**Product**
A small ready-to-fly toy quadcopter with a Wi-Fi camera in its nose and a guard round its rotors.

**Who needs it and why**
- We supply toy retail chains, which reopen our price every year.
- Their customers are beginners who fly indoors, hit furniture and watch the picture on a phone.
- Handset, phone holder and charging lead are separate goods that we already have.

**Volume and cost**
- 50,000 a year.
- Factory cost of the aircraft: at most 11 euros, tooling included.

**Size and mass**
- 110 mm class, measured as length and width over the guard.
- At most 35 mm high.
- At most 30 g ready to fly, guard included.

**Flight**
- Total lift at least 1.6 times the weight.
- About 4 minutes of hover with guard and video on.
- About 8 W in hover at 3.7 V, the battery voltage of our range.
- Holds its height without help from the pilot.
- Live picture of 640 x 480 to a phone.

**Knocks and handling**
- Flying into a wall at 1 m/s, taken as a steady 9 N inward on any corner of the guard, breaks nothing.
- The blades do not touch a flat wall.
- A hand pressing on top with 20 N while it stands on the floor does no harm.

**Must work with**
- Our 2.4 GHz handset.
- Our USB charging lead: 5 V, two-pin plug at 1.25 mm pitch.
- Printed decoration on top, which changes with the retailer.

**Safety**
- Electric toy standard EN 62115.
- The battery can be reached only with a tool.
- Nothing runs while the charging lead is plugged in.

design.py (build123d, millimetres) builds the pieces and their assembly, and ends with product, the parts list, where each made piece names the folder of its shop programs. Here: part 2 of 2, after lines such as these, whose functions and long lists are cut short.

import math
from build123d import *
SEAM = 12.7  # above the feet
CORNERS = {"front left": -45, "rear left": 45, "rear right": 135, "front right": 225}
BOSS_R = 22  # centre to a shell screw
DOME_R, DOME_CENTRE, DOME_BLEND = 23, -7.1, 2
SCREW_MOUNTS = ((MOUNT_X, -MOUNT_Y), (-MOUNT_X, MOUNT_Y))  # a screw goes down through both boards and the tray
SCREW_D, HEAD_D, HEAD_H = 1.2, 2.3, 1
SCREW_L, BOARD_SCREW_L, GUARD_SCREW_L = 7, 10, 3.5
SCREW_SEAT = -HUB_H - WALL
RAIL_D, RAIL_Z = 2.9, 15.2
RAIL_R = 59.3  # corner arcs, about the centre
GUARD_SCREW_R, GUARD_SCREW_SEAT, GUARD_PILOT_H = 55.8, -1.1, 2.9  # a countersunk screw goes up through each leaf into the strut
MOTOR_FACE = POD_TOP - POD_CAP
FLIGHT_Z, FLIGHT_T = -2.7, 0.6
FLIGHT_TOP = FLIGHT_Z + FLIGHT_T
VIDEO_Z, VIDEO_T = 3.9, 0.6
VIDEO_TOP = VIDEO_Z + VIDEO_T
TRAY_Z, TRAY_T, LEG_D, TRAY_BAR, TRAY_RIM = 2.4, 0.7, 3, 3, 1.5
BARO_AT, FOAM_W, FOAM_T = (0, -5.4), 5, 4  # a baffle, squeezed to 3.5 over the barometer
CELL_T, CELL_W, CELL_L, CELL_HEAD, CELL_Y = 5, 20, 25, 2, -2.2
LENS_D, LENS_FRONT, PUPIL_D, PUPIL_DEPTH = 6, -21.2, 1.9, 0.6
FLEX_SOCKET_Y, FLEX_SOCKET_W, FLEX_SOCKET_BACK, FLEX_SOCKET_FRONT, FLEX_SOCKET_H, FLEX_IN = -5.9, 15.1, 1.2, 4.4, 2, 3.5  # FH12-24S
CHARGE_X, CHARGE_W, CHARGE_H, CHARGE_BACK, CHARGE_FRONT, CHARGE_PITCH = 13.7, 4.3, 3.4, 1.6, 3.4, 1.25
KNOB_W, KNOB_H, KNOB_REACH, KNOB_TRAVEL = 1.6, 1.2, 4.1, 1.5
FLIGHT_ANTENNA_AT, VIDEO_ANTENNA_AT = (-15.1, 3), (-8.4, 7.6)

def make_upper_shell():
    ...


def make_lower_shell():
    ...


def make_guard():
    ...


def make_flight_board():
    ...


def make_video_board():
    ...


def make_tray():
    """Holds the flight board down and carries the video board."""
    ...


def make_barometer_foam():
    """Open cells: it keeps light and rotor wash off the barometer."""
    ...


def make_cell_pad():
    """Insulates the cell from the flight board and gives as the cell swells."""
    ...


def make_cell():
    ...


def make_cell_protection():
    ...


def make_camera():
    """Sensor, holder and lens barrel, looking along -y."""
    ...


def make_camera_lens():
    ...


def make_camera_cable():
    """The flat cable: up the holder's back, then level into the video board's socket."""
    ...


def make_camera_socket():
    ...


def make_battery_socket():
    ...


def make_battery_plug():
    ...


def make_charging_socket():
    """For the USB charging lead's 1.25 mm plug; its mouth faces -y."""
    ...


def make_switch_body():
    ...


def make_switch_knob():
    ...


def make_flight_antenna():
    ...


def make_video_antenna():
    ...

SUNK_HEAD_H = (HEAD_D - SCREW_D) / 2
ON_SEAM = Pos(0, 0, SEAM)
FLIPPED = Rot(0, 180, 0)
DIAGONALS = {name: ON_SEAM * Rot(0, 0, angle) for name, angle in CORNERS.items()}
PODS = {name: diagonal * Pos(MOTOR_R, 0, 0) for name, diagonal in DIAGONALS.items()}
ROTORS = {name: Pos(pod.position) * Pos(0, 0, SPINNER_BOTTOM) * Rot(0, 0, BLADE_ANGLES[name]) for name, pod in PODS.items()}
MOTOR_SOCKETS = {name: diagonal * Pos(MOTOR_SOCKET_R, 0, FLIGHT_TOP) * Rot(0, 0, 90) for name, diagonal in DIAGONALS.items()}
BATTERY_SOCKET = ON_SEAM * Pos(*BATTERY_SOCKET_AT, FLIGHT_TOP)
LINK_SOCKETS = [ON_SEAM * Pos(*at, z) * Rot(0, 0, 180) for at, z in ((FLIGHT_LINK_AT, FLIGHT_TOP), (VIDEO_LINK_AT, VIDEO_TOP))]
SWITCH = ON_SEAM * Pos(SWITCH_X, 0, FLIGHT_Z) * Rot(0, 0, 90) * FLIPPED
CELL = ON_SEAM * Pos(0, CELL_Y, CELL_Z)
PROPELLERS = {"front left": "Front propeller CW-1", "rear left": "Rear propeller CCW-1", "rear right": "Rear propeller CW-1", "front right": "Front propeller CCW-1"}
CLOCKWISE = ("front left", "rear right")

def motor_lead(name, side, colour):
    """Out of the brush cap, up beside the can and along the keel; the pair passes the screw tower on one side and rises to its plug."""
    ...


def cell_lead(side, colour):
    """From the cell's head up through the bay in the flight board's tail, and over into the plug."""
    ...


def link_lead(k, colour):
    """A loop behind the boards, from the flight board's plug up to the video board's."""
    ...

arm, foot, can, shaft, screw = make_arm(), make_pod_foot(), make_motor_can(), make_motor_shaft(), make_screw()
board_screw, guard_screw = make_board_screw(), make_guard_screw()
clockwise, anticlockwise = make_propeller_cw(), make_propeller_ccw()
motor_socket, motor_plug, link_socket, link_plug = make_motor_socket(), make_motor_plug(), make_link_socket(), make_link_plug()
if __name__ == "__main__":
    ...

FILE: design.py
    assembly = Compound(children=[
        ON_SEAM * make_lower_shell(),  # Lower shell-1
        ON_SEAM * make_upper_shell(),  # Upper shell-1
        ON_SEAM * make_guard(),  # Guard-1
        *[pod * arm for pod in PODS.values()],  # Arm
        *[pod * foot for pod in PODS.values()],  # Pod foot
        *[pod * Pos(0, 0, MOTOR_FACE) * can for pod in PODS.values()],  # Motor can
        *[pod * Pos(0, 0, MOTOR_FACE) * shaft for pod in PODS.values()],  # Motor shaft
        ROTORS["front left"] * clockwise,  # Front propeller CW-1
        ROTORS["front right"] * anticlockwise,  # Front propeller CCW-1
        ROTORS["rear right"] * clockwise,  # Rear propeller CW-1
        ROTORS["rear left"] * anticlockwise,  # Rear propeller CCW-1
        ON_SEAM * Pos(0, 0, FLIGHT_Z) * make_flight_board(),  # Flight board-1
        ON_SEAM * Pos(0, 0, VIDEO_Z) * make_video_board(),  # Video board-1
        ON_SEAM * make_tray(),  # Tray-1
        ON_SEAM * Pos(*BARO_AT, TRAY_Z - FOAM_T) * make_barometer_foam(),  # Barometer foam-1
        CELL * make_cell(),  # Cell-1
        CELL * make_cell_protection(),  # Cell protection-1
        CELL * Pos(0, 0, CELL_T) * make_cell_pad(),  # Cell pad-1
        ON_SEAM * make_camera(),  # Camera-1
        ON_SEAM * make_camera_lens(),  # Camera lens-1
        ON_SEAM * make_camera_cable(),  # Camera cable-1
        ON_SEAM * Pos(0, FLEX_SOCKET_Y, VIDEO_TOP) * make_camera_socket(),  # Camera socket-1
        *[place * motor_socket for place in MOTOR_SOCKETS.values()],  # Motor socket
        *[place * motor_plug for place in MOTOR_SOCKETS.values()],  # Motor plug
        BATTERY_SOCKET * make_battery_socket(),  # Battery socket-1
        BATTERY_SOCKET * make_battery_plug(),  # Battery plug-1
        *[place * link_socket for place in LINK_SOCKETS],  # Link socket
        *[place * link_plug for place in LINK_SOCKETS],  # Link plug
        ON_SEAM * Pos(CHARGE_X, 0, FLIGHT_TOP) * Rot(0, 0, 90) * make_charging_socket(),  # Charging socket-1
        SWITCH * make_switch_body(),  # Switch body-1
        SWITCH * Pos(KNOB_TRAVEL / 2, 0, 0) * make_switch_knob(),  # Switch knob-1
        ON_SEAM * Pos(*FLIGHT_ANTENNA_AT, FLIGHT_Z) * Rot(0, 0, -90) * make_flight_antenna(),  # Flight antenna-1
        ON_SEAM * Pos(*VIDEO_ANTENNA_AT, VIDEO_Z) * Rot(0, 0, 5) * make_video_antenna(),  # Video antenna-1
        *[diagonal * Pos(BOSS_R, 0, SCREW_SEAT) * FLIPPED * screw for diagonal in DIAGONALS.values()],  # Screw
        *[ON_SEAM * Pos(*at, VIDEO_TOP) * board_screw for at in SCREW_MOUNTS],  # Board screw
        *[diagonal * Pos(GUARD_SCREW_R, 0, GUARD_SCREW_SEAT) * FLIPPED * guard_screw for diagonal in DIAGONALS.values()],  # Guard screw
    ])

    BLACK, BLUE = "#202023 plastic", "#2a9fdc plastic"
    MOTOR = "coreless motor 6 x 16, shaft 0.8 x 6.5, 3.7 V, 0.8 A, 50000 rpm"
    CELL_NAME = ("lithium polymer pouch cell 502025, 5 x 20 x 27, 3.7 V, 180 mAh, 25C and 50C for 10 s, "
                 "with protection board that cuts out at 8 A and by its own thermistor stops charging over 45 C")
    CAMERA = "camera module with JPEG encoder (OV3660), run at 640 x 480, 2.8 V and 1.5 V, 7 x 7, with lens and 24-way flat cable, tip 0.3 thick"
    SLIDE_SWITCH = "slide switch SPDT with detent, 6.7 x 2.6, 1.5 mm travel, side lever 2.5 long, 12 V 0.3 A"
    NUMBERS = dict(zip(CORNERS, range(1, len(CORNERS) + 1)))
    ABOVE, BELOW = [0, 0, 1], [0, 0, -1]

    def each(piece, numbers=NUMBERS.values()):
        return [f"{piece}-{n}" for n in numbers]

    product = {
        "name": "Toy FPV quadcopter, 110 mm",
        "yearly": 50000,
        "pieces": {
            "Lower shell": {"folder": "lower_shell", "material": "PP", "finish": BLACK},
            "Upper shell": {"folder": "upper_shell", "material": "ABS", "finish": BLACK},
            "Guard": {"folder": "guard", "material": "PP", "finish": BLACK},
            "Arm": {"folder": "arm", "material": "PA6", "finish": BLACK},
            "Pod foot": {"folder": "pod_foot", "material": "PA6", "finish": BLACK},
            "Front propeller CW": {"folder": "propeller_cw", "material": "PP", "finish": BLACK},
            "Front propeller CCW": {"folder": "propeller_ccw", "material": "PP", "finish": BLACK},
            "Rear propeller CW": {"folder": "propeller_cw", "material": "PP", "finish": BLUE},
            "Rear propeller CCW": {"folder": "propeller_ccw", "material": "PP", "finish": BLUE},
            "Tray": {"folder": "tray", "material": "PA6", "finish": BLACK},
            "Flight board": {"folder": "flight_board", "material": "FR4", "finish": "green"},
            "Video board": {"folder": "video_board", "material": "FR4", "finish": "green"},
            "Barometer foam": {"folder": "barometer_foam", "material": "foam", "finish": "dark grey foam"},
            "Cell pad": {"folder": "cell_pad", "material": "foam", "finish": "dark grey foam"},
            "Motor can": {"bought": MOTOR, "material": "steel, nickel plated", "finish": "nickel", "grams": 1.6},
            "Motor shaft": {"bought": MOTOR, "material": "stainless steel", "finish": "steel", "grams": 0.08},
            "Cell": {"bought": CELL_NAME, "material": "foil pouch, lithium polymer", "finish": "silver foil", "grams": 4.4},
            "Cell protection": {"bought": CELL_NAME, "material": "circuit board under polyimide tape", "finish": "#d9a21b plastic", "grams": 0.4},
            "Camera": {"bought": CAMERA, "material": "PC", "finish": BLACK, "grams": 0.25},
            "Camera lens": {"bought": CAMERA, "material": "glass", "finish": "clear", "grams": 0.01},
            "Camera cable": {"bought": CAMERA, "material": "polyimide and copper", "finish": "#c9821a plastic", "grams": 0.04, "flexible": True},
            "Camera socket": {"bought": "flat cable socket FH12-24S, 24 ways, 0.5 mm pitch, for a tip 0.3 thick", "material": "LCP", "finish": "#e6dfc8 plastic", "grams": 0.2},
            "Motor socket": {"bought": "board socket, 2 pins, 1.2 mm pitch, keyed, 3 A", "material": "LCP", "finish": "#e6dfc8 plastic", "grams": 0.04},
            "Motor plug": {"bought": "wire plug, 2 pins, 1.2 mm pitch, keyed, 3 A", "material": "PBT", "finish": "white plastic", "grams": 0.02},
            "Battery socket": {"bought": "battery socket BT2.0, 2 pins, 2 mm pitch, keyed, 9 A", "material": "PA", "finish": "white plastic", "grams": 0.12},
            "Battery plug": {"bought": "battery plug BT2.0, 2 pins, 2 mm pitch, keyed, 9 A", "material": "PA", "finish": "white plastic", "grams": 0.15},
            "Link socket": {"bought": "board socket, 3 pins, 1.2 mm pitch, keyed, 2 A", "material": "LCP", "finish": "#e6dfc8 plastic", "grams": 0.05},
            "Link plug": {"bought": "wire plug, 3 pins, 1.2 mm pitch, keyed, 2 A", "material": "PBT", "finish": "white plastic", "grams": 0.03},
            "Charging socket": {"bought": "charging socket, 2 pins, 1.25 mm pitch, side entry, 1 A", "material": "PA", "finish": "#e6dfc8 plastic", "grams": 0.08},
            "Switch body": {"bought": SLIDE_SWITCH, "material": "steel", "finish": "nickel", "grams": 0.06},
            "Switch knob": {"bought": SLIDE_SWITCH, "material": "PA", "finish": "#c9b458 plastic", "grams": 0.01},
            "Flight antenna": {"bought": "quarter-wave wire antenna 2.4 GHz, insulated", "material": "copper wire in pvc", "finish": "grey plastic", "grams": 0.02},
            "Video antenna": {"bought": "quarter-wave wire antenna 2.4 GHz Wi-Fi, insulated", "material": "copper wire in pvc", "finish": "grey plastic", "grams": 0.02},
            "Screw": {"bought": f"TAPPING {SCREW_D}x{SCREW_L}"},
            "Board screw": {"bought": f"TAPPING {SCREW_D}x{BOARD_SCREW_L}"},
            "Guard screw": {"bought": f"countersunk thread-forming screw for plastics {SCREW_D} x {GUARD_SCREW_L}, cross recess", "material": "steel", "finish": "zinc steel",
                            "threads": [{"male": True, "d": SCREW_D, "pitch": -0.4, "from": [0, 0, -SUNK_HEAD_H], "to": [0, 0, -GUARD_SCREW_L]}]},
        },
        "bodies": {
            "airframe": ["Lower shell-1"],
            **{f"{name} rotor": [f"Motor shaft-{n}", PROPELLERS[name]] for name, n in NUMBERS.items()},
            "knob": ["Switch knob-1"],
        },
        "joins": [
            *[[f"Motor can-{n}", f"{half}-{n}", "press"] for n in NUMBERS.values() for half in ("Arm", "Pod foot")],
            *[["Guard-1", copy, "press"] for copy in each("Pod foot")],
            *[[PROPELLERS[name], f"Motor shaft-{n}", "press"] for name, n in NUMBERS.items()],
            *[[copy, "Lower shell-1", "press"] for copy in (*each("Arm"), "Camera-1")],
            ["Cell pad-1", "Cell-1", "glue"],
            ["Barometer foam-1", "Tray-1", "glue"],
            ["Camera lens-1", "Camera-1", "glue"],
            *[[copy, "Flight board-1", "solder"] for copy in (*each("Motor socket"), "Battery socket-1", "Link socket-1", "Charging socket-1", "Switch body-1", "Flight antenna-1")],
            *[[copy, "Video board-1", "solder"] for copy in ("Link socket-2", "Camera socket-1", "Video antenna-1")],
            *[[f"{kind} plug-{n}", f"{kind} socket-{n}", "press"] for kind, count in (("Motor", 4), ("Link", 2), ("Battery", 1)) for n in range(1, count + 1)],
        ],
        "joints": [
            # Each axis points so that a positive turn gives lift.
            *[{"name": f"{name} rotor", "type": "hinge", "on": "airframe", "moves": f"{name} rotor", "at": list(ROTORS[name].position),
               "axis": BELOW if name in CLOCKWISE else ABOVE} for name in CORNERS],
            {"name": "power switch", "type": "slide", "on": "airframe", "moves": "knob", "at": list(SWITCH.position), "axis": [0, 1, 0],
             "range": [0, KNOB_TRAVEL], "holds_by": ["Switch knob-1", "Switch body-1"]},
        ],
        "stops": [{"joint": "power switch", "at": end, "between": ["Switch knob-1", "Switch body-1"]} for end in (0, KNOB_TRAVEL)],
        # Direct drive: 0.5 mN m at 0.8 A, with which a rotor lifts about 12 g; the four lift 1.8 times the aircraft with its guard. The peak takes 1.6 A.
        "drives": [{"joint": f"{name} rotor", "by": [f"Motor can-{n}", f"Motor shaft-{n}"], "rated": 0.0005, "peak": 0.001, "speed": 38000 * 6} for name, n in NUMBERS.items()],
        "tools": [{"on": "Camera-1", "at": [0, LENS_FRONT, SEAM], "payload_kg": 0}],
        "balances": True,
        # Rails
        #   BAT   3.7 V: the cell (4.5 A, 9 A for 10 s), by the red and black leads to J1 (9 A). Its protection board is the fuse, and cuts out at 8 A.
        #   VSYS  3.7 V: from BAT through Q5 and the shunt R18. 2.15 A in hover, 3.6 A at full thrust (4 A on a fresh cell), 6.8 A with all four motors at their peak.
        #         The slide switch carries only Q5's gate current; switched off, it stops motors, logic and video.
        #   VBUS  5 V, 0.15 A: from a USB lead in the charging socket J2 to charger U6, which fills the cell to 4.2 V with the switch off; through Q6 it lights the rear lamps until the cell is full.
        #         Through D9 it holds Q5 off, so that nothing runs while the lead is in.
        #   +3V0  35 mA: regulator U5 on the flight board, for controller U1, gyro U2, barometer U3, radio U4, current amplifier U7 and the rear lamps, all on that board.
        #   BOOST 3.66 V or more, 290 mA: step-up converter U2 on the video board, which holds it down to 2.5 V on VSYS.
        #   +3V3  290 mA: from BOOST by regulator U5 on the video board, for the Wi-Fi controller. From it U3 and U4 give the camera +2V8 at 35 mA and +1V5 at 60 mA.
        # Loads
        #   Motors, 0.8 A each and 1.6 A at their peak: Q1 to Q4 (5 A) by J3 to J6 (3 A) and a pair of leads in each keel; red and blue turn clockwise, black and white anticlockwise.
        #   The controller reads the current through U7. It holds it to 4.5 A after a second, and stops all motors within 0.2 s when a blocked one (3.3 A) raises it.
        #   Video board, 0.33 A: VSYS, ground and a serial line by three leads from J7. Camera: its own flat cable. There are no brakes or encoders.
        "cables": [
            *[motor_lead(name, side, colour) for name in CORNERS for side, colour in zip((-1, 1), ("red", "blue") if name in CLOCKWISE else ("white", "black"))],
            cell_lead(-1, "black"), cell_lead(1, "red"),
            link_lead(1, "red"), link_lead(0, "black"), link_lead(-1, "yellow"),
        ],
        "order": [
            {"put": ["Lower shell-1"]},
            {"group": "battery", "steps": [
                {"put": ["Cell-1", "Cell protection-1"]},
                {"put": ["Cell pad-1"], "from": ABOVE, "travel": 10}]},
            {"put": ["@battery"], "from": ABOVE, "travel": 15},
            {"group": "flight board", "steps": [
                {"put": ["Flight board-1"]},
                {"put": [*each("Motor socket"), "Link socket-1", "Charging socket-1", "Battery socket-1"], "from": ABOVE, "travel": 10},
                {"put": ["Switch body-1", "Switch knob-1"], "from": BELOW, "travel": 10},
                {"put": ["Flight antenna-1"], "from": ABOVE, "travel": 10}]},
            {"put": ["@flight board"], "from": ABOVE, "travel": 20},
            *[step for name, n in NUMBERS.items() for step in (
                {"group": f"{name} arm", "steps": [
                    {"put": [f"Arm-{n}"]},
                    {"put": [f"Motor can-{n}", f"Motor shaft-{n}"], "from": BELOW, "travel": 20},
                    {"put": [f"Pod foot-{n}"], "from": BELOW, "travel": 15}]},
                {"put": [f"@{name} arm"], "from": ABOVE, "travel": 25},  # pressed on its spigot, while the other gripper holds the plug beside the tower
                {"put": [f"Motor plug-{n}"], "from": ABOVE, "travel": 15})],
            {"put": ["Link plug-1"], "from": ABOVE, "travel": 15},
            {"group": "tray", "steps": [
                {"put": ["Tray-1"]},
                {"put": ["Barometer foam-1"], "from": BELOW, "travel": 10}]},
            {"put": ["@tray"], "from": ABOVE, "travel": 15},
            {"group": "video unit", "steps": [
                {"put": ["Video board-1"]},
                {"put": ["Camera socket-1", "Link socket-2"], "from": ABOVE, "travel": 10},
                {"put": ["Video antenna-1"], "from": ABOVE, "travel": 10},
                {"put": ["Camera-1", "Camera lens-1", "Camera cable-1"], "from": [0, -1, 0], "travel": 10}]},
            {"put": ["@video unit"], "from": ABOVE, "travel": 25},
            {"put": each("Board screw", (1, 2)), "from": ABOVE, "travel": 15},
            {"put": ["Link plug-2", "Battery plug-1"], "from": ABOVE, "travel": 10},
            {"put": ["Upper shell-1"], "from": ABOVE, "travel": 25},
            {"put": each("Screw"), "from": BELOW, "travel": 15},
            {"put": ["Guard-1"], "from": ABOVE, "travel": 25},
            {"put": each("Guard screw"), "from": BELOW, "travel": 15},
            {"put": list(PROPELLERS.values()), "from": ABOVE, "travel": 12},
        ],
        "show": [
            {"move": {"power switch": KNOB_TRAVEL}, "seconds": 0.4},
            {"move": {"power switch": 0}, "seconds": 0.4},
            {"light": True, "seconds": 0.4},
            {"move": {f"{name} rotor": 720 for name in CORNERS}, "seconds": 1.5, "steady": True},  # spin up
            {"move": {f"{name} rotor": 2880 for name in CORNERS}, "seconds": 2, "steady": True},  # climb
            {"move": {f"{name} rotor": 4320 if name in CLOCKWISE else 3960 for name in CORNERS}, "seconds": 1.3, "steady": True},  # yaw
        ],
        "spec": {"size": [110, 110, 30], "grams": 23, "volts": 3.7, "watts": 8, "run_hours": 0.066, "loads": [
            {"on": "Guard-1", "newtons": 9, "way": [-1, 1, 0], "at": list((DIAGONALS["front left"] * Pos(RAIL_R, 0, RAIL_Z)).position)},  # a knock on a wall at 1 m/s, given as a steady load
            {"on": "Upper shell-1", "newtons": 20, "way": BELOW, "at": [0, 0, SEAM + DOME_CENTRE + DOME_R]}]},  # a hand on the dome
    }
